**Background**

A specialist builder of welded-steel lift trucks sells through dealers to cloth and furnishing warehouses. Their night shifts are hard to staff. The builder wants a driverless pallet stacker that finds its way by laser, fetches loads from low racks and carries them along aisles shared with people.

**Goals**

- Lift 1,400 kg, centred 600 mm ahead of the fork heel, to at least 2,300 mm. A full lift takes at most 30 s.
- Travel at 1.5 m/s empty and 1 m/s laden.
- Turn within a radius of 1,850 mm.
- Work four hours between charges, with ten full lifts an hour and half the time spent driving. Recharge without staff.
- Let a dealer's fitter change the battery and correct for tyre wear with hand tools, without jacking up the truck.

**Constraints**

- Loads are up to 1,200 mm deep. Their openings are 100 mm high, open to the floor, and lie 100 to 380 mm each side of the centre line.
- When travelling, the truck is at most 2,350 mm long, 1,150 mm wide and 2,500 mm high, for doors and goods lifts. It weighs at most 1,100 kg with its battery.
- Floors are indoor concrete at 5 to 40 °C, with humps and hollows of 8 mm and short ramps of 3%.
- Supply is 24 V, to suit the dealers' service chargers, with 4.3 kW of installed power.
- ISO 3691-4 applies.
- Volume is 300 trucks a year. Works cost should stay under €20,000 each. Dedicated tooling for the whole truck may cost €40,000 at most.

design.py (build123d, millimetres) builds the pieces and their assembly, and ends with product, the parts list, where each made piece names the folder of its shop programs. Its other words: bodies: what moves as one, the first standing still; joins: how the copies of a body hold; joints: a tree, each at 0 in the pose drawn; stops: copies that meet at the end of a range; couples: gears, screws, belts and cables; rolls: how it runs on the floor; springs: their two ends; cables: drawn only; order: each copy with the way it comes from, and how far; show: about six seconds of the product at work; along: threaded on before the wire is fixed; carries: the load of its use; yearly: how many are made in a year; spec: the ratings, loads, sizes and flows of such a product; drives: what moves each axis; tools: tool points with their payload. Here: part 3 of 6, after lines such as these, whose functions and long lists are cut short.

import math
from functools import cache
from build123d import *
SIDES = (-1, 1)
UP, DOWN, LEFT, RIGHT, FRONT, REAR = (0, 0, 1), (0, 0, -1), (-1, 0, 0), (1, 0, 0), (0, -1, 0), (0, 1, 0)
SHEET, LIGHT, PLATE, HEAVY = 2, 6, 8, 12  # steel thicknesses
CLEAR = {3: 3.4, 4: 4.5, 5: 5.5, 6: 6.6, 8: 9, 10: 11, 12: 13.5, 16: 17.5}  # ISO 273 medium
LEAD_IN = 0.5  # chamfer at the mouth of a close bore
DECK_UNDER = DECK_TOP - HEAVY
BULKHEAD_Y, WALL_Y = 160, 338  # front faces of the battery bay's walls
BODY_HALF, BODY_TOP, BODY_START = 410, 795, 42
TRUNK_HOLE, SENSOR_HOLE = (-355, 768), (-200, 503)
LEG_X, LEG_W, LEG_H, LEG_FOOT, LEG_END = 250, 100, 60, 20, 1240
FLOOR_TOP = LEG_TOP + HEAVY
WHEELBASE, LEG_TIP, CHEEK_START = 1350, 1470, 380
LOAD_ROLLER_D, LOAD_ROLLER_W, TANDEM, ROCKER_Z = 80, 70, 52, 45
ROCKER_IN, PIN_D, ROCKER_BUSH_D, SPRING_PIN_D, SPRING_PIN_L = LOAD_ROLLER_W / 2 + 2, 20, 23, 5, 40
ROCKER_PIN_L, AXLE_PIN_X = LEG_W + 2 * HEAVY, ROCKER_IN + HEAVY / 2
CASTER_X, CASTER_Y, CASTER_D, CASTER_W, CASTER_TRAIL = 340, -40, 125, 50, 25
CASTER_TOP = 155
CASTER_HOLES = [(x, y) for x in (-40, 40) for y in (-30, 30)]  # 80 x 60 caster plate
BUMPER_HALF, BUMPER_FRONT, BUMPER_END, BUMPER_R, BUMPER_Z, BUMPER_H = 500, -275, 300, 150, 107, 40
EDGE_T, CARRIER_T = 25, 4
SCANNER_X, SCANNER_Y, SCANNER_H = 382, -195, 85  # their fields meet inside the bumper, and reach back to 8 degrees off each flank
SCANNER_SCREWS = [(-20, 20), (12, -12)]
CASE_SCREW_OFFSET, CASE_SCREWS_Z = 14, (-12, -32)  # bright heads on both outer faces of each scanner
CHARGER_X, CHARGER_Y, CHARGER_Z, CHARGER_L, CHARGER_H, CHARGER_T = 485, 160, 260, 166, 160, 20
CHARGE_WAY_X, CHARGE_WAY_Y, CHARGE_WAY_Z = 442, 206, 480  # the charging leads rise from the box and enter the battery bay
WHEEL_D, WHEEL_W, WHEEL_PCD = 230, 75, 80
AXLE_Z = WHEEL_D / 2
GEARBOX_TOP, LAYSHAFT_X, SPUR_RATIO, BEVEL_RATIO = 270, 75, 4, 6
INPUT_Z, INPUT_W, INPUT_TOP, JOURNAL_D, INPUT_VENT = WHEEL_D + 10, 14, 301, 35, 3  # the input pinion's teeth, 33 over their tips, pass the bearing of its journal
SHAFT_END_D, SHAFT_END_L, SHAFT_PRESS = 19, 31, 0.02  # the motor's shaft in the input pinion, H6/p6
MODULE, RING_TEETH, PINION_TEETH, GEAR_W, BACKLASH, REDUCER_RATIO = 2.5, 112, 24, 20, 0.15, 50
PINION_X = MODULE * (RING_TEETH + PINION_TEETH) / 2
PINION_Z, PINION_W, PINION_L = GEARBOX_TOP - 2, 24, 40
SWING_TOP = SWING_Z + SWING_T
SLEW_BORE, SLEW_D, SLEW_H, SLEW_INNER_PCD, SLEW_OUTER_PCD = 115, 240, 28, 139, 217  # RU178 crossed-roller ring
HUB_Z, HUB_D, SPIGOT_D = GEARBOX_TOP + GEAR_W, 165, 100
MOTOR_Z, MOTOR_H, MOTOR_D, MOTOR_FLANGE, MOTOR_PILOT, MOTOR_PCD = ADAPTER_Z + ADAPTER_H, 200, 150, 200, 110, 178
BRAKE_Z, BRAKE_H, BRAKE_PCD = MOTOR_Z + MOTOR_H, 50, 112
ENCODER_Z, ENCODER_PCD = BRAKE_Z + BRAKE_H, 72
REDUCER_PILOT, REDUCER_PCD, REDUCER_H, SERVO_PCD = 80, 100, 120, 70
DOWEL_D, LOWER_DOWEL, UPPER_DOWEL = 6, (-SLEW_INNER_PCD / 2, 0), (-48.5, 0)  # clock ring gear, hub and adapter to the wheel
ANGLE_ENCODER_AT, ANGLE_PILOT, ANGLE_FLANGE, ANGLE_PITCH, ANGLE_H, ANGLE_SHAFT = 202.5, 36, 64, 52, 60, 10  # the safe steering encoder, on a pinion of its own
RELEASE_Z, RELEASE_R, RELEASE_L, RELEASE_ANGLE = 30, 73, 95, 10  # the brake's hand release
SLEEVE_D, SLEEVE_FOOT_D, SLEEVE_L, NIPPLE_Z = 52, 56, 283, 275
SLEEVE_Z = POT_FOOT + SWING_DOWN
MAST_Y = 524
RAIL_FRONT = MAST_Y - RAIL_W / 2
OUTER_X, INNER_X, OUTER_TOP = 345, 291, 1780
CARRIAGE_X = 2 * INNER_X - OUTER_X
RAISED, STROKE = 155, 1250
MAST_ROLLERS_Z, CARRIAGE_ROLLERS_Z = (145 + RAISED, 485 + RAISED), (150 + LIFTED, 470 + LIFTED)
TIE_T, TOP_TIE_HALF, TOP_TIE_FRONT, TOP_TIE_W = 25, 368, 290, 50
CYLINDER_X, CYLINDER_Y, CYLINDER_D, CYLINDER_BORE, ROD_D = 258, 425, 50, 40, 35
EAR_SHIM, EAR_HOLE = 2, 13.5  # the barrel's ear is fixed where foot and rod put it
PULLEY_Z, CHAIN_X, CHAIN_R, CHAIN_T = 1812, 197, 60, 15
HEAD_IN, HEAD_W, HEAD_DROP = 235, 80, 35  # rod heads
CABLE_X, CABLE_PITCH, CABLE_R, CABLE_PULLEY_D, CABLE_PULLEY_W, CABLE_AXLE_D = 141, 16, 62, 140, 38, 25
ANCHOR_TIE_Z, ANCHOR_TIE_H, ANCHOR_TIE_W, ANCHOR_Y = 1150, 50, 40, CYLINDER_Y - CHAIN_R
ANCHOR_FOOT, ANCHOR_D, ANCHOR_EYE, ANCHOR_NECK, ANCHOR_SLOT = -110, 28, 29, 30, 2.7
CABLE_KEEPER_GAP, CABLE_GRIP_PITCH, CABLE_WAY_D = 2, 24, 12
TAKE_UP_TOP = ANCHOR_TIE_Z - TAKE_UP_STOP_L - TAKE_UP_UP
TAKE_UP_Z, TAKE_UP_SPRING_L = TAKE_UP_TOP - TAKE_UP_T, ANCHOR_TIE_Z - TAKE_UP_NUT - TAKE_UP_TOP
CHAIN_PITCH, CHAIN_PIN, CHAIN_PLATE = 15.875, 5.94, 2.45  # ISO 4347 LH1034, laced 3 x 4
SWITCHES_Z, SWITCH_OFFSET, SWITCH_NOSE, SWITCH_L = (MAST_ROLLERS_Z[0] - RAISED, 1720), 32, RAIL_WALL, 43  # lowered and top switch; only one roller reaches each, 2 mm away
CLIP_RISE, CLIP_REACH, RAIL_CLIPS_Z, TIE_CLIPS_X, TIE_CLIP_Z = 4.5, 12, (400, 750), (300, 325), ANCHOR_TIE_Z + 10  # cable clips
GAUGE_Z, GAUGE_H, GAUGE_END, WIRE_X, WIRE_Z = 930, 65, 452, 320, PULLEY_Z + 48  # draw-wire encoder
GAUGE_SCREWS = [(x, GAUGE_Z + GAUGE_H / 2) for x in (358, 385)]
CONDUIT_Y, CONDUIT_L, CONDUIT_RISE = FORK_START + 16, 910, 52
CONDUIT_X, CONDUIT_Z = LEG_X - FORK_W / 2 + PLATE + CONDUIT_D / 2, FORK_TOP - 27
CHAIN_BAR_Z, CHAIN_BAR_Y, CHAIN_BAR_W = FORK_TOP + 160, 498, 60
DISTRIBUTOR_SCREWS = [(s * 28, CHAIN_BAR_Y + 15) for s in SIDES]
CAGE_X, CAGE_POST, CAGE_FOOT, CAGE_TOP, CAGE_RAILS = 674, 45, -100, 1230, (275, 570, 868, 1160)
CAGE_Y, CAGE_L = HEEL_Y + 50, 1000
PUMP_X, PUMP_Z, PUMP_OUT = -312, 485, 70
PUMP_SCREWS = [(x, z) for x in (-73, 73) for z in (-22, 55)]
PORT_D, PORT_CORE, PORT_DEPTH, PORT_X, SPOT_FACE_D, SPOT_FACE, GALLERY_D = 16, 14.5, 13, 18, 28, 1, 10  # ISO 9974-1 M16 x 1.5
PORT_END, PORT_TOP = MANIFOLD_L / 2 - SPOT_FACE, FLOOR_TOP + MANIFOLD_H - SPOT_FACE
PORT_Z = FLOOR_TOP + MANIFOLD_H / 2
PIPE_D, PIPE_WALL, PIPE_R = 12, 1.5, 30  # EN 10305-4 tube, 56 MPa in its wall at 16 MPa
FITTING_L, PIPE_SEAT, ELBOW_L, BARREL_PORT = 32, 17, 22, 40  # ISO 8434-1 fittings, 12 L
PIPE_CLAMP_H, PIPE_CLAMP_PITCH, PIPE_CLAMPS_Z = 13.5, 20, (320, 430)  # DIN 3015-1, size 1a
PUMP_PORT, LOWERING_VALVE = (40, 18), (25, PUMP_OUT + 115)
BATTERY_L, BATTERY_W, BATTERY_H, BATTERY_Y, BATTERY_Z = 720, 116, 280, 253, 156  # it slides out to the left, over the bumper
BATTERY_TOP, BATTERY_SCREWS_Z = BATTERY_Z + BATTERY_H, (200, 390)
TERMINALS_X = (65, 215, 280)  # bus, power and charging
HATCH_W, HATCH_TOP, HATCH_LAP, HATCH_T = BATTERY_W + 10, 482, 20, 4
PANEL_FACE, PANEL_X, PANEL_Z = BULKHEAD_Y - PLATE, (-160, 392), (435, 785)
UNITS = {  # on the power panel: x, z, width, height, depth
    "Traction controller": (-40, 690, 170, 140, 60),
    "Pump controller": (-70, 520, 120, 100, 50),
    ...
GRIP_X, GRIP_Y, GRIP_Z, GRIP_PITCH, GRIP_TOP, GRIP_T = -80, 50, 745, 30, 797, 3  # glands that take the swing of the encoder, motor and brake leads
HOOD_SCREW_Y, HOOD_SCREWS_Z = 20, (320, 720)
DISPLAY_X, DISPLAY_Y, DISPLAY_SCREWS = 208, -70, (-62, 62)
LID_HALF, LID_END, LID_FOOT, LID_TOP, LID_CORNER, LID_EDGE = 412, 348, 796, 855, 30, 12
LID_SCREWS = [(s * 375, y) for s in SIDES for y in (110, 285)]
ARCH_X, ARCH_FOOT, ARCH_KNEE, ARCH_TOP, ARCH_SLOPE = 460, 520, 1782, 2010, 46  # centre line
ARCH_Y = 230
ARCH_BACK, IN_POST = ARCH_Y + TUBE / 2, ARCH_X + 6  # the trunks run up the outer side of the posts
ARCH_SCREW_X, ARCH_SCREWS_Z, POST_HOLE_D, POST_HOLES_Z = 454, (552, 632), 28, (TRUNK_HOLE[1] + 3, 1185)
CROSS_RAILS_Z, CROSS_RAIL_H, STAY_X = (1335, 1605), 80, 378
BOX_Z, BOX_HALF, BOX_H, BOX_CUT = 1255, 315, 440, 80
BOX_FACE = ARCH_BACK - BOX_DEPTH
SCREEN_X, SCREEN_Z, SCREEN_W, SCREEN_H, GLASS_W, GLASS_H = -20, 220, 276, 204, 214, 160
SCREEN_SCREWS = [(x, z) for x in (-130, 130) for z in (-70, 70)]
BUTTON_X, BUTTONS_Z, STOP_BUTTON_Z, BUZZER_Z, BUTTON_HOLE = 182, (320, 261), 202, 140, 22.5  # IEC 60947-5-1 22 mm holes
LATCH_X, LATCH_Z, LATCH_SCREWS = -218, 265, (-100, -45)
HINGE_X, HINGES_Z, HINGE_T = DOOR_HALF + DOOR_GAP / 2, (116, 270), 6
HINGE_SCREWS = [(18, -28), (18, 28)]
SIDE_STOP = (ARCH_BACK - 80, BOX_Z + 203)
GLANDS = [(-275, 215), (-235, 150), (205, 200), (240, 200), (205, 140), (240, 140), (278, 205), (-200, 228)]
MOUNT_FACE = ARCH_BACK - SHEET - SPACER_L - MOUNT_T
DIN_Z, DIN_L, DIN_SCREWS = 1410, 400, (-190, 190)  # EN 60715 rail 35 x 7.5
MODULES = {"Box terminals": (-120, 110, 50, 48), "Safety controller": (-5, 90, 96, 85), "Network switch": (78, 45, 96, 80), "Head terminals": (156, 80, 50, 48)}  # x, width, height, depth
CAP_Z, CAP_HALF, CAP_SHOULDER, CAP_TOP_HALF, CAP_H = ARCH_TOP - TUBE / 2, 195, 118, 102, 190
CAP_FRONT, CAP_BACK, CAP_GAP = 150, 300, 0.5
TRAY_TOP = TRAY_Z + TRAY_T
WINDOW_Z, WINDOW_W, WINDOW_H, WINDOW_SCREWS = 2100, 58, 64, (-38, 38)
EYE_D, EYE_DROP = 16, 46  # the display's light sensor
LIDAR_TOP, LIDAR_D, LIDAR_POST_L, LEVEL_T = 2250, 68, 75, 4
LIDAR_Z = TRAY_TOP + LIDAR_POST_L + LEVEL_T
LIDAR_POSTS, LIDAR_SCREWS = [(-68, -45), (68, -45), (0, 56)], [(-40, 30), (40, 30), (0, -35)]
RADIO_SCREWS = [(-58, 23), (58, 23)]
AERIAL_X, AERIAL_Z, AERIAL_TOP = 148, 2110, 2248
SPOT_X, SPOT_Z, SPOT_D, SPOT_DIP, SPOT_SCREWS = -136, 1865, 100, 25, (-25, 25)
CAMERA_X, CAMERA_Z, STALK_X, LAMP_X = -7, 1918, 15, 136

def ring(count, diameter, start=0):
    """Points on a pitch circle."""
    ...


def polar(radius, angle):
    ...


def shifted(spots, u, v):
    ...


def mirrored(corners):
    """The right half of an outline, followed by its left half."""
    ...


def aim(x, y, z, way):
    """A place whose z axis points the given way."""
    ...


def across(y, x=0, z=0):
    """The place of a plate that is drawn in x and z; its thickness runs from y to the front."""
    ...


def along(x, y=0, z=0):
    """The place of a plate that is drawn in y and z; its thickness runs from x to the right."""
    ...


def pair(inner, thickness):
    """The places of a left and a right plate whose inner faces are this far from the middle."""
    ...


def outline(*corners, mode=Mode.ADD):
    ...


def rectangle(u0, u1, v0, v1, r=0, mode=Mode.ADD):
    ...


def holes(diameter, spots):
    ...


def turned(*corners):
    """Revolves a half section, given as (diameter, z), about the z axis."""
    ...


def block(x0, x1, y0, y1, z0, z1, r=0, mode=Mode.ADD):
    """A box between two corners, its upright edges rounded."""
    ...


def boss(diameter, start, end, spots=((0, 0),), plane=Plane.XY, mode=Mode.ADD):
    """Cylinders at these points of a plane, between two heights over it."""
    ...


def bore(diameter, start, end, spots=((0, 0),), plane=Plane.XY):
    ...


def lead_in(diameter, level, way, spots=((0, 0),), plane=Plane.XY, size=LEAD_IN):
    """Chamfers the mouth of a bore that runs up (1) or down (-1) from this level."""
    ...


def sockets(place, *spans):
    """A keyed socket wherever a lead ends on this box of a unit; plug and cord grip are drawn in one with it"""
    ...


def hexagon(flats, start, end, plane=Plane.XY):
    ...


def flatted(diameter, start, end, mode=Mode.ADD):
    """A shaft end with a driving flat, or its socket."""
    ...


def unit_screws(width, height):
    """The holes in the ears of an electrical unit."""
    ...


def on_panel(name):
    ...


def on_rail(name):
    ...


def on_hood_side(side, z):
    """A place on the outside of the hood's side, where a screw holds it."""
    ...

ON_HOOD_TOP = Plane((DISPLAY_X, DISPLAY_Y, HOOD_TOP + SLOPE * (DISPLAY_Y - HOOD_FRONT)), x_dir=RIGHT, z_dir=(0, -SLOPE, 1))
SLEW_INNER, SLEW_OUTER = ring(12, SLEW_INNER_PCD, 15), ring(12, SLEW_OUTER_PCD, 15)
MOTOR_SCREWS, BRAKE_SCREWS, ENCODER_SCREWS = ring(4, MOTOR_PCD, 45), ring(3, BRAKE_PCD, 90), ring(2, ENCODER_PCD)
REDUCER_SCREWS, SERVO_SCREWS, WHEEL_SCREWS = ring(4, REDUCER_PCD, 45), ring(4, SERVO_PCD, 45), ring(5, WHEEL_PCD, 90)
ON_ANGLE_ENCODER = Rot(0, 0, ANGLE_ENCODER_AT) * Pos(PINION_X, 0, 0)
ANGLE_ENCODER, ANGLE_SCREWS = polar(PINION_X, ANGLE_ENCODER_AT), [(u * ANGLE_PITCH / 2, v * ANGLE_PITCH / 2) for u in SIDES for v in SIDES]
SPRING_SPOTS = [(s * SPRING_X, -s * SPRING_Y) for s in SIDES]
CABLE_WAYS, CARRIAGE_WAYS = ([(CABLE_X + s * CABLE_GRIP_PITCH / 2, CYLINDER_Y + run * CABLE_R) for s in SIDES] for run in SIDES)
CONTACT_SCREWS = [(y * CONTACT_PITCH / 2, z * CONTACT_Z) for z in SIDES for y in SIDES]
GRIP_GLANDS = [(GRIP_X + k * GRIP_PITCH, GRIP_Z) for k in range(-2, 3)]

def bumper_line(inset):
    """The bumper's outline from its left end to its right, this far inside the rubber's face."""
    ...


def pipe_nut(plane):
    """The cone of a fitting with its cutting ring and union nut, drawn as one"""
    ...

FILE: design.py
def make_pipe_elbow():
    """Its lock nut sets the way that it points."""
    with BuildPart() as elbow:
        boss(PORT_D, -10, ELBOW_L)
        hexagon(22, 0, 8)
        block(-10, 10, -10, 10, ELBOW_L - 10, ELBOW_L + 10, 3)
        pipe_nut(Plane((0, 0, ELBOW_L), x_dir=UP, z_dir=RIGHT))
        bore(PIPE_D - 2 * PIPE_WALL, -10, ELBOW_L + 5)
    return elbow.part


def make_port_plug():
    with BuildPart() as plug:
        turned((0, -10), (PORT_D, -10), (PORT_D, 0), (22, 0), (22, 5), (0, 5))
        with BuildSketch(Plane.XY.offset(5)):
            RegularPolygon(4, 6, major_radius=False)
        extrude(amount=-7, mode=Mode.SUBTRACT)
    return plug.part


def make_pipe_clamp():
    """One half, measured from the pipe's axis; the gap lets its screws squeeze the pipe."""
    with BuildPart() as clamp:
        block(-17, 17, -15, 15, 0.3, PIPE_CLAMP_H, 4)
        bore(PIPE_D, -15, 15, plane=Plane.XZ)
        bore(CLEAR[6], 0, PIPE_CLAMP_H, mirrored([(PIPE_CLAMP_PITCH / 2, 0)]))
    return clamp.part


@cache
def make_barrel_sensor(size, nose, length):
    """A threaded sensor with its lock nut; it looks down."""
    with BuildPart() as sensor:
        boss(size, -nose, length - nose)
        hexagon(size + 5, 0, 4)
    return sensor.part


# Wheels


def make_load_roller():
    half, seat = LOAD_ROLLER_W / 2, 47 - 0.012  # N7 for the 6204 bearings
    with BuildPart() as roller:
        right = [(41, half - 14), (seat, half - 14), (seat, half), (LOAD_ROLLER_D - 4, half), (LOAD_ROLLER_D, half - 2)]
        turned(*right, *[(d, -z) for d, z in reversed(right)])
    return roller.part


def make_caster_plate():
    with BuildPart() as plate:
        block(-50, 50, -42, 42, -6, 0, 8)
        boss(70, -6, -13)
        boss(20, -13, -22)
        boss(30, -22, -25)
        bore(CLEAR[8], 0, -6, CASTER_HOLES)
    return plate.part


def make_caster_fork():
    axle, inside = CASTER_D / 2 - CASTER_TOP, CASTER_W / 2 + 2
    with BuildPart() as fork:
        with BuildSketch(Plane.YZ):
            outline((32, -16), (-36, -16), (-CASTER_TRAIL - 17, axle - 15, 14), (-CASTER_TRAIL + 14, axle - 15, 14))
            holes(12.2, [(-CASTER_TRAIL, axle)])
        extrude(amount=inside + 4, both=True)
        block(-inside, inside, -60, 60, axle - 20, -21.9, mode=Mode.SUBTRACT)
        boss(70, -13.1, -16)
        bore(20.1, -13, -22)
    return fork.part


def make_caster_wheel():
    half = CASTER_W / 2
    with BuildPart() as wheel:
        right = [(20.1, half + 1.8), (32, half + 1.8), (32, half - 4), (50, 8), (90, 8), (96, half), (CASTER_D - 8, half), (CASTER_D, half - 4)]
        turned(*right, *[(d, -z) for d, z in reversed(right)])
    return wheel.part


def make_drive_wheel():
    half = WHEEL_W / 2
    with BuildPart() as wheel:
        right = [(50, 6), (160, 6), (172, half), (WHEEL_D - 12, half), (WHEEL_D, half - 6)]
        turned(*right, *[(d, -z) for d, z in reversed(right)])
        bore(CLEAR[10], -6, 6, WHEEL_SCREWS)
    return wheel.part


# Drive unit and steering servo


def make_gearbox_case():
    axle, under = [(0, AXLE_Z)], WHEEL_D + 6
    with BuildPart() as case:
        boss(170, under, GEARBOX_TOP)
        boss(132, under, GEARBOX_TOP - 4, [(LAYSHAFT_X, 0)])
        boss(SPIGOT_D - 0.05, GEARBOX_TOP, GEARBOX_TOP + 6)
        block(42, 100, -40, 40, AXLE_Z, under)
        boss(168, 42, 100, axle, Plane.YZ)
        boss(100, 21, 42, axle, Plane.YZ)
        bore(123, under + 3.5, under + 17.5, [(LAYSHAFT_X, 0)])
        bore(JOURNAL_D + 0.1, under + 3.5, GEARBOX_TOP + 6)  # the input pinion's needle bearing and seal
        lead_in(JOURNAL_D + 0.1, GEARBOX_TOP + 6, -1, size=1)
        bore(20.1, AXLE_Z, under + 4, [(LAYSHAFT_X, 0)])
        bore(152, 50, 92, axle, Plane.YZ)
        bore(45.1, 21, 50, axle, Plane.YZ)
        bore(8, GEARBOX_TOP, GEARBOX_TOP - 15, SLEW_INNER)
        bore(DOWEL_D, GEARBOX_TOP, GEARBOX_TOP - 10, [LOWER_DOWEL])
    return case.part


def make_gearbox_input():
    """The pinion is supplied with the gearbox, to be pressed onto the motor's shaft. It goes into the case with the motor."""
    pitch, neck = 2 * LAYSHAFT_X / (1 + SPUR_RATIO), INPUT_Z + INPUT_W
    with BuildPart() as shaft:
        turned((0, INPUT_Z), (pitch - 2, INPUT_Z), (pitch, INPUT_Z + 1), (pitch, neck), (JOURNAL_D, neck + 4), (JOURNAL_D, INPUT_TOP), (0, INPUT_TOP))
        flatted(SHAFT_END_D, INPUT_TOP - SHAFT_END_L - 2, INPUT_TOP, Mode.SUBTRACT)
        bore(INPUT_VENT, INPUT_Z, INPUT_TOP)
    return shaft.part


def make_gearbox_layshaft():
    wheel = 2 * LAYSHAFT_X * SPUR_RATIO / (1 + SPUR_RATIO) - 0.4
    with BuildPart() as shaft:
        turned((0, AXLE_Z + 50), (18, AXLE_Z + 50), (24, AXLE_Z + 72), (20, AXLE_Z + 72), (20, WHEEL_D + 10), (wheel, WHEEL_D + 10), (wheel, WHEEL_D + 23), (0, WHEEL_D + 23))
    return shaft.part


def make_gearbox_output():
    with BuildPart() as hub:
        turned((0, -4), (49.96, -4), (49.96, 6), (104, 6), (104, 20.5), (45, 20.5), (45, 50.5), (144, 50.5), (144, 62.5), (100, 65.5), (100, 58), (0, 58))
        bore(10, 6, 20.5, WHEEL_SCREWS)
    return hub.part


def make_traction_stator():
    with BuildPart() as motor:
        turned((20.1, -4), (MOTOR_PILOT - 0.04, -4), (MOTOR_PILOT - 0.04, 0), (MOTOR_FLANGE, 0), (MOTOR_FLANGE, 12), (MOTOR_D - 8, 12), (MOTOR_D - 8, 40), (MOTOR_D, 40), (MOTOR_D, MOTOR_H - 30), (MOTOR_D - 8, MOTOR_H - 30), (MOTOR_D - 8, MOTOR_H), (20.1, MOTOR_H), (20.1, MOTOR_H - 20), (91, MOTOR_H - 20), (91, 25), (20.1, 25))
        block(-40, 40, -112, -60, 100, 165, 6)  # terminal box
        sockets(lift(MOTOR_Z), (-40, 40), (-112, -60), (100, 165))
        bore(CLEAR[8], 0, 12, MOTOR_SCREWS)
        bore(6, MOTOR_H, MOTOR_H - 14, BRAKE_SCREWS)
    return motor.part


def make_traction_rotor():
    shoulder = INPUT_TOP - MOTOR_Z
    with BuildPart() as rotor:
        boss(90, 25.5, MOTOR_H - 20.5)
        boss(20, shoulder, MOTOR_H + BRAKE_H + 25)
        flatted(SHAFT_END_D + SHAFT_PRESS, shoulder - SHAFT_END_L, shoulder)
        chamfer(rotor.faces().sort_by(Axis.Z)[0].edges(), 1)
    return rotor.part


def make_brake():
    with BuildPart() as brake:
        turned((0, 0), (128, 0), (128, 8), (122, 8), (122, 16), (128, 16), (128, BRAKE_H), (0, BRAKE_H))
        for side in SIDES:  # pivots of the hand release
            boss(8, side * 60, side * (RELEASE_R + 2), [(0, RELEASE_Z)], Plane.XZ)
        bore(20.4, 0, BRAKE_H)
        bore(CLEAR[6], 0, BRAKE_H, BRAKE_SCREWS)
        bore(4, BRAKE_H, BRAKE_H - 10, ENCODER_SCREWS)
    return brake.part


def make_brake_lever():
    """The yoke of the hand release, measured from its pivots. Pushed toward the axis, it lifts the armature and latches."""
    with BuildPart() as lever:
        boss(2 * RELEASE_R, -6, 6)
        bore(2 * RELEASE_R - 10, -6, 6)
        block(9, RELEASE_R, -RELEASE_R, RELEASE_R, -6, 6, mode=Mode.SUBTRACT)
        boss(8, -6, RELEASE_L, [(-RELEASE_R, 0)])
        boss(16, RELEASE_L - 30, RELEASE_L, [(-RELEASE_R, 0)])
        bore(8.1, -RELEASE_R - 1, RELEASE_R + 1, plane=Plane.XZ)
    return lever.part


def make_motor_encoder():
    with BuildPart() as encoder:
        boss(58, 0, 34)
        block(-42, 42, -8, 8, 0, 2, 4)
        bore(20.1, 0, 28)
        bore(CLEAR[4], 0, 2, ENCODER_SCREWS)
    return encoder.part


def make_steering_encoder():
    half = ANGLE_FLANGE / 2
    with BuildPart() as encoder:
        boss(ANGLE_PILOT - 0.04, -10, 0)
        block(-half, half, -half, half, 0, 6, 5)
        boss(58, 6, ANGLE_H)
        sockets(ON_ANGLE_ENCODER * lift(SWING_TOP), (-half, half), (-half, half), (6, ANGLE_H))
        bore(ANGLE_SHAFT + 0.04, -10, 30)
        bore(CLEAR[5], 0, 6, ANGLE_SCREWS)
    return encoder.part

def make_steering_encoder_shaft():
    with BuildPart() as shaft:
        turned((0, -30), (ANGLE_SHAFT - 1, -30), (ANGLE_SHAFT - 0.02, -29.5), (ANGLE_SHAFT - 0.02, 29.9), (0, 29.9))
        block(ANGLE_SHAFT / 2 - 1, ANGLE_SHAFT, -ANGLE_SHAFT, ANGLE_SHAFT, -30, -14, mode=Mode.SUBTRACT)  # flat for the set screw
    return shaft.part


def make_slewing_inner():
    with BuildPart() as inner:
        turned((SLEW_BORE, 0), (176, 0), (176, 8), (188, SLEW_H / 2), (176, SLEW_H - 8), (176, SLEW_H), (SLEW_BORE, SLEW_H))
        bore(CLEAR[8], 0, SLEW_H, SLEW_INNER)
    return inner.part


def make_slewing_outer():
    with BuildPart() as outer:
        turned((SLEW_D, LEAD_IN), (SLEW_D - 2 * LEAD_IN, 0), (176.1, 0), (176.1, 8), (188.1, SLEW_H / 2), (176.1, SLEW_H - 8), (176.1, SLEW_H), (SLEW_D, SLEW_H))
        bore(CLEAR[8], 0, SLEW_H, SLEW_OUTER)
        bore(14, SLEW_H, SLEW_H - 9, SLEW_OUTER)
    return outer.part


def make_reducer_case():
    with BuildPart() as case:
        boss(REDUCER_PILOT - 0.04, -3, REDUCER_H - 20)
        block(-45, 45, -45, 45, 0, 10, 6)
        block(-31, 31, -31, 31, REDUCER_H - 20, REDUCER_H, 5)
        bore(25.1, -3, REDUCER_H)
        bore(60, 15, 80)
        bore(50, REDUCER_H, REDUCER_H - 4)
        bore(CLEAR[6], 0, 10, REDUCER_SCREWS)
        bore(5, REDUCER_H, REDUCER_H - 12, SERVO_SCREWS)
    return case.part


def make_reducer_output():
    shoulder = PINION_Z + PINION_L - SWING_TOP
    end = shoulder - PINION_L + 1
    with BuildPart() as shaft:
        turned((0, end), (19, end), (19.98, end + LEAD_IN), (19.98, shoulder), (25, shoulder), (25, 15.5), (58, 15.5), (58, 45), (0, 45))
        block(6.5, 11, -3, 3, end + 4, end + 32, mode=Mode.SUBTRACT)
        bore(6, end, end + 16)
    return shaft.part


def make_reducer_input():
    with BuildPart() as sun:
        turned((0, 45.5), (14, 45.5), (14, 70), (40, 70), (40, 79.5), (25, 79.5), (25, REDUCER_H - 6), (0, REDUCER_H - 6))
        flatted(14.04, REDUCER_H - 31, REDUCER_H - 6, Mode.SUBTRACT)
    return sun.part


def make_servo_stator():
    with BuildPart() as servo:
        boss(49.96, -3, 0)
        block(-30, 30, -30, 30, 0, 7, 5)
        boss(60, 7, 135)
        block(-12, 12, 20, 42, 85, 130, 3)  # plugs
        bore(14.1, -3, 115)
        bore(32, 12, 100)
        bore(CLEAR[5], 0, 7, SERVO_SCREWS)
    return servo.part


def make_servo_rotor():
    with BuildPart() as rotor:
        flatted(14, -30, -5)
        boss(14, -5, 114)
        boss(31, 12.5, 99.5)
    return rotor.part


# Hydraulics


def make_cylinder_barrel():
    gland, ear = 100 + STROKE, ANCHOR_TIE_Z + ANCHOR_TIE_H / 2 - FLOOR_TOP
    reach = CYLINDER_Y - ANCHOR_Y - ANCHOR_TIE_W / 2 - EAR_SHIM
    port = [(0, PORT_Z - FLOOR_TOP)]
    with BuildPart() as barrel:
        turned((0, -10), (20, -10), (20, 0), (CYLINDER_D, 0), (CYLINDER_D, gland + 40), (CYLINDER_D + 4, gland + 40), (CYLINDER_D + 4, gland + 100), (0, gland + 100))
        boss(26, -BARREL_PORT, BARREL_PORT, port, Plane.YZ)  # a port on each side, ahead of the burst valve
        block(-15, 15, -reach, 0, ear - 15, ear + 15)
        bore(CYLINDER_BORE, 40, gland)
        bore(ROD_D + 0.1, gland, gland + 100)
        bore(9, -BARREL_PORT, BARREL_PORT, port, Plane.YZ)
        for side in SIDES:
            bore(PORT_D, side * BARREL_PORT, side * (BARREL_PORT - PORT_DEPTH), port, Plane.YZ)
        bore(8, PORT_Z - FLOOR_TOP, 40)
        bore(8, reach, reach - 13, [(0, ear)], Plane.XZ)
    return barrel.part


def make_cylinder_rod():
    top = PULLEY_Z - HEAD_DROP - RAISED - FLOOR_TOP
    with BuildPart() as rod:
        turned((0, 40), (CYLINDER_BORE - 0.1, 40), (CYLINDER_BORE - 0.1, 100), (ROD_D, 100), (ROD_D, top), (24.9, top), (24.9, top + 14), (23, top + 15), (0, top + 15))
    return rod.part


def make_valve_block():
    valve, nose = LOWERING_VALVE
    with BuildPart() as valves:
        block(-85, 85, -6, 0, -35, 70)
        block(-60, 60, -PUMP_OUT - 60, -6, -35, 35)
        boss(36, PUMP_OUT + 60, nose, [(valve, 0)], Plane.XZ)  # lowering valve
        boss(22, PUMP_OUT + 60, PUMP_OUT + 90, [(-30, 0)], Plane.XZ)  # relief valve
        boss(70, -35, -110, [(0, -PUMP_OUT)])  # gear pump
        bore(8.1, nose, nose - 10, [(valve, 0)], Plane.XZ)
        bore(PORT_D, 0, PORT_DEPTH, [PUMP_PORT], Plane.XZ)  # pressure port, in the mounting face
        bore(GALLERY_D, 0, 30, [PUMP_PORT], Plane.XZ)
        bore(CLEAR[8], 0, 6, PUMP_SCREWS, Plane.XZ)
    return valves.part


def make_lowering_knob():
    """A quarter turn opens the lowering valve by hand."""
    with BuildPart() as knob:
        turned((0, -9.9), (8, -9.9), (8, 3), (26, 3), (26, 14), (22, 16), (0, 16))
        bore(5, 3, 16, ring(8, 28))
    return knob.part


def make_pump_motor():
    with BuildPart() as motor:
        turned((0, 35), (100, 35), (100, 50), (114, 50), (114, 225), (100, 240), (0, 240))
    return motor.part


def make_oil_tank():
    """4.3 litres; the two cylinders take 3.1."""
    with BuildPart() as tank:
        block(-73, 56, -145, 60, -227, -35, 15)
        block(-70, 53, -142, 57, -224, -38, 12, Mode.SUBTRACT)
        bore(100, -38, -35)
        boss(36, -35, -13, [(-43, -118)])  # filler with breather
    return tank.part


# Electrics


def make_battery():
    """Measured from the foot of its left end."""
    side = BATTERY_W / 2
    with BuildPart() as battery:
        block(0, BATTERY_L, -side, side, 0, BATTERY_H, 6)
        sockets(BATTERY, (0, BATTERY_L), (-side, side), (0, BATTERY_H))
        for x in (BATTERY_L / 2 - 200, BATTERY_L / 2 + 200):  # lifting eyes
            block(x - 25, x + 25, -3, 3, BATTERY_H, BATTERY_H + 40)
            bore(24, -3, 3, [(x, BATTERY_H + 20)], Plane.XZ)
        bore(8, 0, 14, [(0, z - BATTERY_Z) for z in BATTERY_SCREWS_Z], Plane.YZ)
    return battery.part


def make_unit(place, width, height, depth, size=5):
    """A cased electrical unit with screw ears."""
    with BuildPart() as unit:
        block(-width / 2 - 14, width / 2 + 14, -height / 2, height / 2, 0, size, 4)
        block(-width / 2, width / 2, -height / 2, height / 2, size, depth, 5)
        chamfer(unit.faces().sort_by(Axis.Z)[-1].edges(), 3)
        bore(CLEAR[size], 0, size, unit_screws(width, height))
        sockets(place, (-width / 2, width / 2), (-height / 2, height / 2), (size, depth))
    return unit.part


def make_panel_unit(name):
    return make_unit(on_panel(name), *UNITS[name][2:])


def make_din_rail():
    with BuildPart() as rail:
        with BuildSketch(Plane.YZ):
            outline(*mirrored([(13.5, 0), (13.5, 6.5), (17.5, 6.5), (17.5, 7.5), (12.5, 7.5), (12.5, 1)]))
        extrude(amount=DIN_L / 2, both=True)
        bore(CLEAR[4], 0, 1, [(x, 0) for x in DIN_SCREWS])
    return rail.part


def make_module(name):
    """A unit that clips onto the rail."""
    _, width, height, depth = MODULES[name]
    with BuildPart() as module:
        block(-width / 2, width / 2, -height / 2, height / 2, 4, depth, 2)
        chamfer(module.faces().sort_by(Axis.Z)[-1].edges(), 1.5)
        block(-width, width, -17.5, 17.5, 6.5, 7.5, mode=Mode.SUBTRACT)
        block(-width, width, -15, 15, 4, 7, mode=Mode.SUBTRACT)
        sockets(on_rail(name), (-width / 2, width / 2), (-height / 2, height / 2), (4, depth))
    return module.part


def case_screws():
    return [aim(x, y, z, way) for x, y, way in ((-CASE_SCREW_OFFSET, -30, FRONT), (30, CASE_SCREW_OFFSET, RIGHT)) for z in CASE_SCREWS_Z]


def make_scanner():
    with BuildPart() as scanner:
        block(-30, 30, -30, 30, -38, 0, 8)
        turned((0, -38), (56, -38), (46, 6 - SCANNER_H), (50, 6 - SCANNER_H), (50, -SCANNER_H), (0, -SCANNER_H))
        bore(5, 0, -10, SCANNER_SCREWS)
        for place in case_screws():
            bore(4, 0, -8, plane=Plane(place))
        for place in SCANNERS:
            sockets(place, (-30, 30), (-30, 30), (-38, 0))
    return scanner.part


def make_safety_edge():
    with BuildPart() as edge:
        with BuildLine() as path:
            FilletPolyline(*bumper_line(EDGE_T), radius=BUMPER_R - EDGE_T)
        with BuildSketch(Plane((EDGE_T - BUMPER_HALF, BUMPER_END, 0), x_dir=LEFT, z_dir=REAR)):
            outline((0, 0), (EDGE_T, 0, 14), (EDGE_T, BUMPER_H, 14), (0, BUMPER_H))
        sweep(path=path.line)
    return edge.part


def make_battery_display():
    with BuildPart() as display:
        block(-79, 79, -36, 36, 0, 9, 20)
        fillet(display.faces().sort_by(Axis.Z)[-1].edges(), 3)
        block(-52, 52, -22, 22, 7.5, 9, 4, Mode.SUBTRACT)
        bore(4, 0, 6.5, [(x, 0) for x in DISPLAY_SCREWS])
        sockets(ON_HOOD_TOP.location, (-79, 79), (-36, 36), (0, 9))
    return display.part


def make_height_encoder():
    middle = GAUGE_Z + GAUGE_H / 2
    with BuildPart() as encoder:
        block(WIRE_X - 14, 398, -62, 0, GAUGE_Z, GAUGE_Z + GAUGE_H, 5)
        boss(58, 398, GAUGE_END - 4, [(-31, middle)], Plane.YZ)
        boss(14, GAUGE_Z + GAUGE_H, GAUGE_Z + GAUGE_H + 14, [(WIRE_X, CYLINDER_Y - RAIL_FRONT + LIGHT)])
        bore(5, 0, 12, GAUGE_SCREWS, Plane.XZ)
    return encoder.part


def make_distributor():
    with BuildPart() as box:
        block(-20, 20, -24, 24, 0, 34, 4)
        block(-34, 34, 6, 24, 0, 5, 3)
        bore(CLEAR[5], 0, 5, shifted(DISTRIBUTOR_SCREWS, 0, -CHAIN_BAR_Y))
    return box.part


def make_screen_case():
    with BuildPart() as screen:
        block(-SCREEN_W / 2, SCREEN_W / 2, -SCREEN_H / 2, SCREEN_H / 2, 0, 7, 6)
        chamfer(screen.faces().sort_by(Axis.Z)[-1].edges(), 2)
        block(17 - SCREEN_W / 2, SCREEN_W / 2 - 17, 12 - SCREEN_H / 2, SCREEN_H / 2 - 12, -38, 0, 4)
        block(-GLASS_W / 2, GLASS_W / 2, -GLASS_H / 2, GLASS_H / 2, 4, 7, mode=Mode.SUBTRACT)
        bore(4, 0, 5, SCREEN_SCREWS)
    return screen.part


def make_screen_face():
    with BuildPart() as overlay:
        block(-GLASS_W / 2, GLASS_W / 2, -GLASS_H / 2, GLASS_H / 2, 4, 6)
    return overlay.part


def make_push_button():
    with BuildPart() as button:
        turned((0, -40), (22, -40), (22, 0), (29, 0), (29, 5), (27, 7), (21, 7), (21, 5), (19, 5), (19, 9), (0, 9))
    return button.part


def make_key_switch():
    with BuildPart() as switch:
        turned((0, -40), (22, -40), (22, 0), (29, 0), (29, 5), (27, 7), (21, 7), (21, 14), (0, 14))
        block(-1, 1, -5, 5, 6, 14, mode=Mode.SUBTRACT)
    return switch.part


def make_stop_button():
    with BuildPart() as button:
        turned((0, -40), (22, -40), (22, 0), (29, 0), (29, 10), (20, 10), (20, 18), (38, 18), (38, 26), (28, 32), (0, 33))
    return button.part


def make_buzzer():
    with BuildPart() as buzzer:
        turned((0, -25), (12, -25), (12, 0), (15, 0), (14, 3), (0, 3))
    return buzzer.part


def make_latch_plate():
    with BuildPart() as plate:
        block(-17, 17, -117, 25, 0, 8, 16)
        boss(22, -14, 0)
        bore(10.1, -14, 8)
        bore(4, 0, 6, [(0, z) for z in LATCH_SCREWS])
    return plate.part


def make_latch_handle():
    with BuildPart() as handle:
        block(-11, 11, -108, 14, 8.1, 15, 10)
        boss(10, -14.1, 8.1)
        block(-3.5, 3.5, -3.5, 3.5, -17, -14.1)
        bore(5, -17, -7)
        bore(12, 15, 14.4)  # pivot cap
        bore(16, 15, 13.5, [(0, -92)])  # lock barrel and keyway
        block(-1, 1, -97, -87, 10, 15, mode=Mode.SUBTRACT)
    return handle.part


def make_latch_cam():
    catch = -2 * SHEET - 0.1
    with BuildPart() as cam:
        with BuildSketch(Plane.XZ):
            outline((10, -14.1), (-28, -14.1), (-40, catch - 1), (-55, catch - 1), (-55, catch - 4), (-41, catch - 4), (-29, -17.1), (10, -17.1))
        extrude(amount=9, both=True)
        boss(6, catch - 1, catch, [(-50, 0)])
        block(-3.55, 3.55, -3.55, 3.55, -18, -14, mode=Mode.SUBTRACT)
    return cam.part


def hinge_leaf(side, knuckles):
    with BuildPart() as leaf:
        block(min(side * 6.2, side * 30), max(side * 6.2, side * 30), -44, 44, -HINGE_T, 0)
        for start, end in knuckles:
            boss(11.6, -start, -end, plane=Plane.XZ)
            block(min(0, side * 7), max(0, side * 7), start, end, -5.8, 0)
        spots = [(side * x, z) for x, z in HINGE_SCREWS]
        with Locations(*spots):
            CounterSinkHole(CLEAR[5] / 2, 5.6, HINGE_T, 90)
        boss(5 + 0.1 * (side < 0), -44, 44, plane=Plane.XZ, mode=Mode.ADD if side > 0 else Mode.SUBTRACT)
    return leaf.part


def make_frame_leaf():
    return hinge_leaf(1, [(-44, -15), (15, 44)])


def make_door_leaf():
    return hinge_leaf(-1, [(-14.9, 14.9)])


def make_lidar_base():
    with BuildPart() as base:
        block(-53, 53, -50, 48, 0, 60, 8)
        bore(5, 0, 10, LIDAR_SCREWS)
        sockets(Pos(0, ARCH_Y, LIDAR_Z), (-53, 53), (-50, 48), (0, 60))
    return base.part


def make_lidar_window():
    with BuildPart() as window:
        turned((0, 60), (LIDAR_D, 60), (LIDAR_D - 6, LIDAR_TOP - LIDAR_Z - 8), (0, LIDAR_TOP - LIDAR_Z - 8))
    return window.part


def make_lidar_cap():
    top = LIDAR_TOP - LIDAR_Z
    with BuildPart() as cap:
        turned((0, top - 8), (LIDAR_D + 4, top - 8), (LIDAR_D + 4, top - 2), (LIDAR_D, top), (0, top))
    return cap.part


@cache
def make_hexagon_spacer(length):
    with BuildPart() as post:
        hexagon(10, 0, length)
        boss(6, -10, 0)
        bore(6, length, length - 12)
    return post.part


def make_radio():
    with BuildPart() as radio:
        block(-50, 50, -30, 32, 0, 64, 4)
        block(-65, 65, 15, 31, 0, 3, 3)
        bore(14, 0, 8, [(STALK_X, 0)])
        bore(CLEAR[4], 0, 3, RADIO_SCREWS)
        sockets(Pos(0, ARCH_Y, TRAY_TOP), (-50, 50), (-30, 32), (0, 64))
    return radio.part


def make_status_display():
    with BuildPart() as display:
        block(-45, 45, -38, 38, -16, 0, 3)
        block(0.5 - WINDOW_W / 2, WINDOW_W / 2 - 0.5, 0.5 - WINDOW_H / 2, WINDOW_H / 2 - 0.5, 0, SHEET, 4)
        block(-WINDOW_W / 2, WINDOW_W / 2, -1, 1, 1, SHEET, mode=Mode.SUBTRACT)  # between its two fields
        block(-12, 12, -EYE_DROP - 10, -30, -16, 0, 3)
        boss(EYE_D, 0, SHEET + 1, [(0, -EYE_DROP)])
        bore(4, 0, -12, [(x, 0) for x in WINDOW_SCREWS])
    return display.part


def make_aerial():
    with BuildPart() as aerial:
        boss(8, -10, 0)
        boss(13, 0, 20)
        boss(11, 0, -40, [(0, 13)], Plane.XZ)
        boss(8, -40, AERIAL_Z - AERIAL_TOP, [(0, 13)], Plane.XZ)
    return aerial.part


def make_spot_case():
    with BuildPart() as spot:
        turned((0, -50), (60, -50), (SPOT_D - 6, -25), (SPOT_D - 6, 25), (SPOT_D, 25), (SPOT_D, 42), (70, 42), (70, 36), (0, 36))
        for y in (-15, 0, 15):  # cooling fins
            block(-35, 35, y - 2, y + 2, -55, -30)
        boss(22, -SPOT_D / 2 - 2, SPOT_D / 2 + 2, plane=Plane.YZ)
        for side in SIDES:
            bore(6, side * (SPOT_D / 2 + 2), side * (SPOT_D / 2 - 10), plane=Plane.YZ)
    return spot.part


def make_spot_lens():
    with BuildPart() as lens:
        with Locations((0, 0, -4)):
            Sphere(53)
        split(bisect_by=Plane.XY.offset(36))
    return lens.part


def make_camera_stalk():
    length = CAP_Z - CAMERA_Z - 21
    with BuildPart() as stalk:
        turned((0, 0), (26, 0), (26, -12), (20, -14), (20, 14 - length), (10, 12 - length), (10, 4 - length), (20, 4 - length), (20, -length), (6, -length), (6, -length - 7), (0, -length - 7))
        boss(7, 0, 72, [(0, -24)], Plane.YZ)  # clamp lever
        bore(6, 0, -14)
    return stalk.part


def make_camera():
    with BuildPart() as camera:
        block(-40, 40, -21, 21, -20, 20, 8)
        bore(16, 20, 18, [(-24, 0), (0, 0), (24, 0)])
        bore(6, -21, -12, [(STALK_X - CAMERA_X, 0)], Plane.XZ)
    return camera.part


def make_lamp_base():
    with BuildPart() as base:
        boss(52, -40, 0)
        bore(6, 0, -14)
    return base.part


def make_lamp_dome():
    with BuildPart() as dome:
        boss(50, -84, -40)
        fillet(dome.edges().sort_by(Axis.Z)[0], 20)
    return dome.part


# The load


def make_stillage():
    half = CAGE_POST / 2
    corners = [(s * CAGE_X, y) for s in SIDES for y in (0, CAGE_L)]
    with BuildPart() as cage:
        for level, height, width in [(0, 50, 40), *[(z - 12, 25, 25) for z in CAGE_RAILS]]:
            block(-CAGE_X - width / 2, CAGE_X + width / 2, -width / 2, CAGE_L + width / 2, level, level + height)
            block(width / 2 - CAGE_X, CAGE_X - width / 2, width / 2, CAGE_L - width / 2, level, level + height, mode=Mode.SUBTRACT)
        for k in (1, 2, 3):
            block(-CAGE_X, CAGE_X, k * CAGE_L / 4 - 20, k * CAGE_L / 4 + 20, 0, 50)
        for x, y in corners:
            block(x - half, x + half, y - half, y + half, CAGE_FOOT + 20, CAGE_TOP, 5)
            with BuildSketch(Plane.XY.offset(CAGE_FOOT)):
                rectangle(x - 45, x + 45, y - 45, y + 45, 25)
            extrude(amount=20, taper=40)
    return cage.part


LEGS = [s * LEG_X for s in SIDES]
LOAD_ROLLERS = [along(x, WHEELBASE + s * TANDEM, LOAD_ROLLER_D / 2) for x in LEGS for s in SIDES]
ROCKER_PINS = [along(x - ROCKER_PIN_L / 2, WHEELBASE, ROCKER_Z) for x in LEGS]
ROCKER_PLATES = [Pos(x, WHEELBASE, ROCKER_Z) * p for x in LEGS for p in pair(ROCKER_IN, HEAVY)]
SPRING_PINS = [p * Pos(0, 0, s * AXLE_PIN_X) for p in LOAD_ROLLERS for s in SIDES] + [p * Pos(0, 0, ROCKER_PIN_L - HEAVY / 2) for p in ROCKER_PINS]
CASTERS = [Pos(s * CASTER_X, CASTER_Y, CASTER_TOP) for s in SIDES]
CASTER_AXLES = [aim(s * CASTER_X, CASTER_Y - CASTER_TRAIL, CASTER_D / 2, RIGHT) for s in SIDES]
CHARGER = along(CHARGER_X, CHARGER_Y, CHARGER_Z)
AXLE, PINION = aim(0, 0, AXLE_Z, RIGHT), Pos(PINION_X, 0, 0) * Rot(0, 0, 180 / PINION_TEETH)
ANGLE_PINION = Rot(0, 0, ANGLE_ENCODER_AT) * PINION
SLEEVE_ENDS = [aim(x, y, z, way) for x, y in SPRING_SPOTS for z, way in ((SLEEVE_Z, UP), (SLEEVE_Z + SLEEVE_L, DOWN))]
ELBOWS = [Plane((s * x, CYLINDER_Y, PORT_Z), x_dir=UP, z_dir=(s * way, 0, 0)).location for s in SIDES for x, way in ((PORT_END, 1), (CYLINDER_X - BARREL_PORT, -1))]
LOWERING_KNOB = aim(PUMP_X + LOWERING_VALVE[0], BULKHEAD_Y - LOWERING_VALVE[1], PUMP_Z, FRONT)
CONDUITS = [Pos(s * CONDUIT_X, CONDUIT_Y, CONDUIT_Z) for s in SIDES]
SCANNERS = [Pos(s * SCANNER_X, SCANNER_Y, DECK_UNDER) * Rot(0, 0, 45 * s - 45) for s in SIDES]
BATTERY, HATCH_FACE = Pos(-BODY_HALF, BATTERY_Y, BATTERY_Z), -BODY_HALF - HATCH_T
EARS = [aim(s * CYLINDER_X, ANCHOR_Y - ANCHOR_TIE_W / 2, ANCHOR_TIE_Z + ANCHOR_TIE_H / 2, FRONT) for s in SIDES]
CLIPS = [Plane((-OUTER_X, MAST_Y - SWITCH_OFFSET + CLIP_REACH, z), x_dir=FRONT, z_dir=LEFT).location for z in RAIL_CLIPS_Z] + [across(ANCHOR_Y - ANCHOR_TIE_W / 2, x - CLIP_REACH, TIE_CLIP_Z) for x in TIE_CLIPS_X]
MAST_STUBS = [aim(s * INNER_X, MAST_Y, z, (s, 0, 0)) for s in SIDES for z in MAST_ROLLERS_Z]
CARRIAGE_STUBS = [aim(s * CARRIAGE_X, MAST_Y, z, (s, 0, 0)) for s in SIDES for z in CARRIAGE_ROLLERS_Z]
STUBS = MAST_STUBS + CARRIAGE_STUBS
PULLEY_AXLES = [aim(s * HEAD_IN, CYLINDER_Y, PULLEY_Z, (-s, 0, 0)) for s in SIDES]
ANCHORS = [(s * CHAIN_X, y, top, depth) for y, top, depth in ((ANCHOR_Y, ANCHOR_TIE_Z + ANCHOR_TIE_H, ANCHOR_TIE_H), (CYLINDER_Y + CHAIN_R, CHAIN_BAR_Z + TIE_T, TIE_T)) for s in SIDES]
CHAIN_EYES = [Pos(x, y, z + ANCHOR_NECK + ANCHOR_EYE) for x, y, z, _ in ANCHORS]
STAY_SCREWS = [aim(s * STAY_X, ARCH_BACK, z, REAR) for s in SIDES for z in CROSS_RAILS_Z]
MAST_SWITCHES = [aim(s * OUTER_X, MAST_Y + s * SWITCH_OFFSET, z, (s, 0, 0)) for s, z in zip(SIDES, SWITCHES_Z)]
DOOR = across(BOX_FACE, 0, BOX_Z)  # its outer face
SIDE_STOPS = [aim(s * BOX_HALF, *SIDE_STOP, (s, 0, 0)) for s in SIDES]
BUTTONS = [DOOR * Pos(BUTTON_X, z, 0) for z in (*BUTTONS_Z, STOP_BUTTON_Z)]
MOUNT = across(MOUNT_FACE)
SPOT = Pos(SPOT_X, ARCH_Y, SPOT_Z) * Rot(90 + SPOT_DIP, 0, 0)
AERIALS = [Plane((s * AERIAL_X, CAP_BACK, AERIAL_Z), x_dir=LEFT, z_dir=REAR).location for s in SIDES]
COVER_SCREWS = [on_hood_side(s, z).location for s in SIDES for z in HOOD_SCREWS_Z] + [Pos(x, y, LID_TOP) for x, y in LID_SCREWS]
FLIP = Rot(180, 0, 0)


def lift(z):
    return Pos(0, 0, z)


def facing(side):
    """Turns a right-hand piece round for the left."""
    return Rot(0, 0, 90 - 90 * side)


POSTS = [Pos(s * ARCH_X, ARCH_Y, ARCH_FOOT) * facing(-s) for s in SIDES]
ARCH_SCREWS = [aim(s * ARCH_SCREW_X, ARCH_BACK, z, FRONT) for s in SIDES for z in ARCH_SCREWS_Z]


# Cables


def lead(d, *route, finish="black rubber", bend=None):
    """A cable along straight runs with bends of 3.3 diameters, or of this radius; a body's name holds for the points after it."""
    body, corners = "chassis", []
    for item in route:
        if isinstance(item, str):
            body = item
        else:
            corners.append((body, Vector(item)))
    ways = [(b - a).normalized() for (_, a), (_, b) in zip(corners, corners[1:])]
    through = [(*corners[0], ways[0])]
    for (body, corner), a, b in zip(corners[1:], ways, ways[1:]):
        reach = (bend or 3.3 * d) * math.tan(math.radians(a.get_angle(b)) / 2)
        through += [(body, corner - a * reach, a), (body, corner + b * reach, b)] if reach > 0.01 else [(body, corner, a)]
    through.append((*corners[-1], ways[-1]))
    return {"d": d, "finish": finish, "through": [[body, [round(c, 2) for c in at], [round(c, 4) for c in way]] for body, at, way in through]}


def over_pulley(cable, x, radius, *onward):
    """Leads a cable on over a pulley of the inner mast and down to its route on the carriage."""
    wrap = [["inner mast", [x, round(CYLINDER_Y - c * radius, 2), round(PULLEY_Z + s * radius, 2)], [0, round(s, 4), round(c, 4)]] for c, s in (polar(1, 45 * k) for k in range(5))]
    return {**cable, "through": cable["through"] + wrap + lead(cable["d"], "carriage", *onward)["through"]}


def carriage_lead(side, start, level, gland, rise):
    """From the safety controller by a slack loop to the take-up, over the pulley, through a gland in the chain bar and by a second loop to the distributor."""
    (x, up), (_, down), front = CABLE_WAYS[side > 0], CARRIAGE_WAYS[side > 0], CABLE_X + 14 + side * CABLE_GRIP_PITCH / 2
    fixed = lead(8, (*start, DIN_Z - 48), (*start, level), (*gland, level), (*gland, 1195), (front, 262, 1195), (front, 305, 1195), (front, 305, TAKE_UP_Z - 50), "take-up", (x, up, TAKE_UP_Z - 50), (x, up, TAKE_UP_TOP), "chassis", (x, up, ANCHOR_TIE_Z + ANCHOR_TIE_H))
    plug, under, over = (-9 * side, CHAIN_BAR_Y - 8), CHAIN_BAR_Z - 32, CARRIAGE_BOX + rise
    return over_pulley(fixed, CABLE_X + side * CABLE_PITCH / 2, CABLE_R, (x, down, CARRIAGE_BOX + 20), (x, down, under), (x, 548, under), (x, 548, over), (*plug, over), (*plug, CARRIAGE_BOX + 34))


def steered_loop(side, start):
    """The slack of the encoder's or the brake's lead: it hangs beside the motor leads, and rises with them to its gland."""
    x, z = GRIP_GLANDS[2 + 2 * side]
    return "steering", start, (side * 42, -73, start[2]), (side * 42, -73, 545), (side * 48, -113, 545), (side * 48, -113, z - 45), "chassis", (x, 5, z)


RED, ORANGE_LEAD, GREY = {"finish": "red rubber"}, {"finish": "orange rubber"}, {"finish": "grey rubber"}
LOOM, CARRIAGE_BOX = PANEL_FACE - 24, CHAIN_BAR_Z + TIE_T
(BUS_X, POWER_X, CHARGE_X), CHAIN_START = TERMINALS_X, ANCHOR_NECK + ANCHOR_EYE + 2 * CHAIN_PITCH + CHAIN_T / 2
LOW_SWITCH_Y, ON_TIE = MAST_Y - SWITCH_OFFSET, ANCHOR_Y - ANCHOR_TIE_W / 2 - CLIP_RISE
SERVO_LOOP_Z = 440  # the servo's leads hang in loops that roll with the suspension
POWER_CABLES = [
    lead(10, (POWER_X, BATTERY_Y - 28, BATTERY_TOP), (POWER_X, BATTERY_Y - 28, 822), (332, 134, 822), (332, 134, 745), **RED),  # battery to plug
    lead(10, (POWER_X, BATTERY_Y + 28, BATTERY_TOP), (POWER_X, BATTERY_Y + 28, 836), (352, 134, 836), (352, 134, 745)),
    lead(10, (332, 134, 635), (332, 134, 592), (265, 134, 592), (265, 134, 640), **RED),  # plug to fuse
    lead(10, (267, 134, 740), (267, 134, 790), (200, 134, 790), (200, 134, 745), **RED),  # fuse to contactor
    lead(10, (182, 106, 745), (182, 106, 790), (114, 106, 790), (114, 106, 745), **RED),  # on to the second contactor
    lead(10, (100, LOOM, 745), (100, LOOM, 803), (25, LOOM, 803), (25, LOOM, 760), **RED),  # and to the traction controller
    lead(10, (352, 134, 635), (352, 134, 563)),  # plug to the negative bar
    lead(10, (352, 116, 548), (352, 48, 548), (352, 48, 725), (25, 48, 725), (25, 92, 725)),  # return of the traction controller
    lead(10, (-80, LOOM, 620), (-80, LOOM, 570), **RED), lead(10, (-50, LOOM, 620), (-50, LOOM, 570)),  # on to the pump controller
    *[lead(10, (-130, y, z), (-163, y, z), (-163, y, top), (-263.5, 120, top), **colour) for y, z, top, colour in ((120, 545, 652, RED), (138, 528, 668, {}))],  # pump motor, high over the spring cap
    *[lead(9, (x, 92, z), (x, 5, z), "steering", (u, -95, z), (u, -95, MOTOR_Z + 165), **ORANGE_LEAD) for (x, z), u in zip(GRIP_GLANDS[1:], (-24, 0, 24))],  # traction motor
    lead(6, (126, 135, 665), (126, 135, 637), (184, 135, 637), (184, 135, 610), **RED), lead(6, (184, 135, 574), (184, 135, 540), **RED),  # from behind both contactors through the 40 A fuse to the steering drive
    lead(5, (250, 135, 652), (208, 135, 652), (208, 135, 610), **RED), lead(5, (208, 135, 574), (208, 135, 550), (284, 118, 550), (284, 118, 470), (304, 118, 470), **RED),  # from the main fuse through the 15 A fuse to the converter
    lead(5, (172, 133, 603), (140, 133, 603), **RED), lead(5, (111, 135, 610), (111, 135, 665), **RED),  # and through the precharge relay to the drives
    lead(8, (318, 132, 533), (318, 132, 505), (260, 132, 505)), lead(5, (350, 132, 533), (350, 132, 490)),  # steering drive and converter, each with its own return to the bar
    lead(8, (304, 120, 398), (103, 106, 398), (103, 106, 460)),  # converter to the terminals
    lead(4, (197, 122, 592), (197, 80, 592), (102, 76, 592), (102, 76, 548), (102, 94, 548), **RED),  # from the 2 A fuse to the key switch's core in the left trunk
    lead(4, (103, 138, 460), (103, 138, 415), (304, 138, 415), **RED),  # and back from it to the converter's on/off input

    *[lead(6, "drive plate", (PINION_X + x, 42, 528), (PINION_X + x, 62, 528), "chassis", (PINION_X + x, 62, SERVO_LOOP_Z), *[(210 + 2 * x, y, z) for y, z in ((83, SERVO_LOOP_Z), (83, 495), (117, 495))], **ORANGE_LEAD) for x in (-6, 6)],  # servo power and encoder
    *[lead(10, (CHARGER_X - 9.6, CHARGER_Y + y, CHARGER_Z + z), (CHARGE_WAY_X, CHARGER_Y + y, CHARGER_Z + z), *rise, *[(x, CHARGE_WAY_Y + 6 * s, CHARGE_WAY_Z) for x in (CHARGE_WAY_X, 380)], (CHARGE_X, BATTERY_Y + 28 * s, CHARGE_WAY_Z), (CHARGE_X, BATTERY_Y + 28 * s, BATTERY_TOP), **colour)
      for (y, z), s, rise, colour in ((CONTACT_SCREWS[1], 1, [(CHARGE_WAY_X, CHARGE_WAY_Y + 6, 290)], RED), (CONTACT_SCREWS[3], -1, [], {}))],  # charging
]
CHASSIS_CABLES = [
    lead(6, *steered_loop(-1, (*polar(29, 240), ENCODER_Z + 22)), (GRIP_GLANDS[0][0], 82, GRIP_Z), (-200, 82, 730), (-200, 114, 730), **GREY),  # motor encoder to the speed monitor
    lead(6, "drive plate", (*ANGLE_ENCODER, SWING_TOP + ANGLE_H), (*ANGLE_ENCODER, 700), "chassis", (-230, 70, 700), (-230, 114, 700), **GREY),  # steering encoder to the speed monitor
    lead(6, (-180, 130, 731), (-125, 130, 731), **GREY),  # the motor encoder's tracks, on to the traction controller
    lead(6, (-235, 128, 747), *[(x, y, TRUNK_HOLE[1]) for x, y in ((-235, 128), (TRUNK_HOLE[0] + 6.5, 128), (TRUNK_HOLE[0] + 6.5, ARCH_Y + 6.5), (-ARCH_X, ARCH_Y + 6.5))], (-ARCH_X, ARCH_Y + 6.5, POST_HOLES_Z[1]), (*GLANDS[7], POST_HOLES_Z[1]), (*GLANDS[7], 1300), (-35, 205, 1300), (-35, 205, DIN_Z - 48)),  # speed monitor to the safety controller, beside the trunk
    lead(6, *steered_loop(1, (*polar(64, 300), BRAKE_Z + 40)), (GRIP_GLANDS[-1][0], 74, GRIP_Z), (52, 74, GRIP_Z), (52, 74, 548), (52, 94, 548), **GREY),  # brake and the switch of its hand release
    lead(5, (115, 135, 490), (150, 135, 490), **GREY), lead(5, (25, 135, 490), (-10, 135, 490), **GREY), lead(5, (35, LOOM, 560), (35, LOOM, 620), **GREY),  # CAN and enable lines; the lowering valve's supply
    lead(5, (BUS_X, 140, 560), (BUS_X, 140, 815), (BUS_X, BATTERY_Y, 815), (BUS_X, BATTERY_Y, BATTERY_TOP), **GREY),  # CAN bus of the battery
    lead(5, (115, 106, 530), (140, 106, 530), (140, 106, 625), (182, 106, 625), (182, 106, 665), **GREY), lead(5, (99, 106, 560), (99, 106, 665), **GREY),  # coil and mirror contact of each contactor
    lead(4, (107, 135, 560), (107, 135, 574), **GREY),  # coil of the precharge relay
    lead(5, (PUMP_X + 25, 0, PUMP_Z + 18), (PUMP_X + 25, 0, 597), (-150, 30, 597), (-110, 115, 597), (-110, 115, 570), **GREY),  # lowering valve
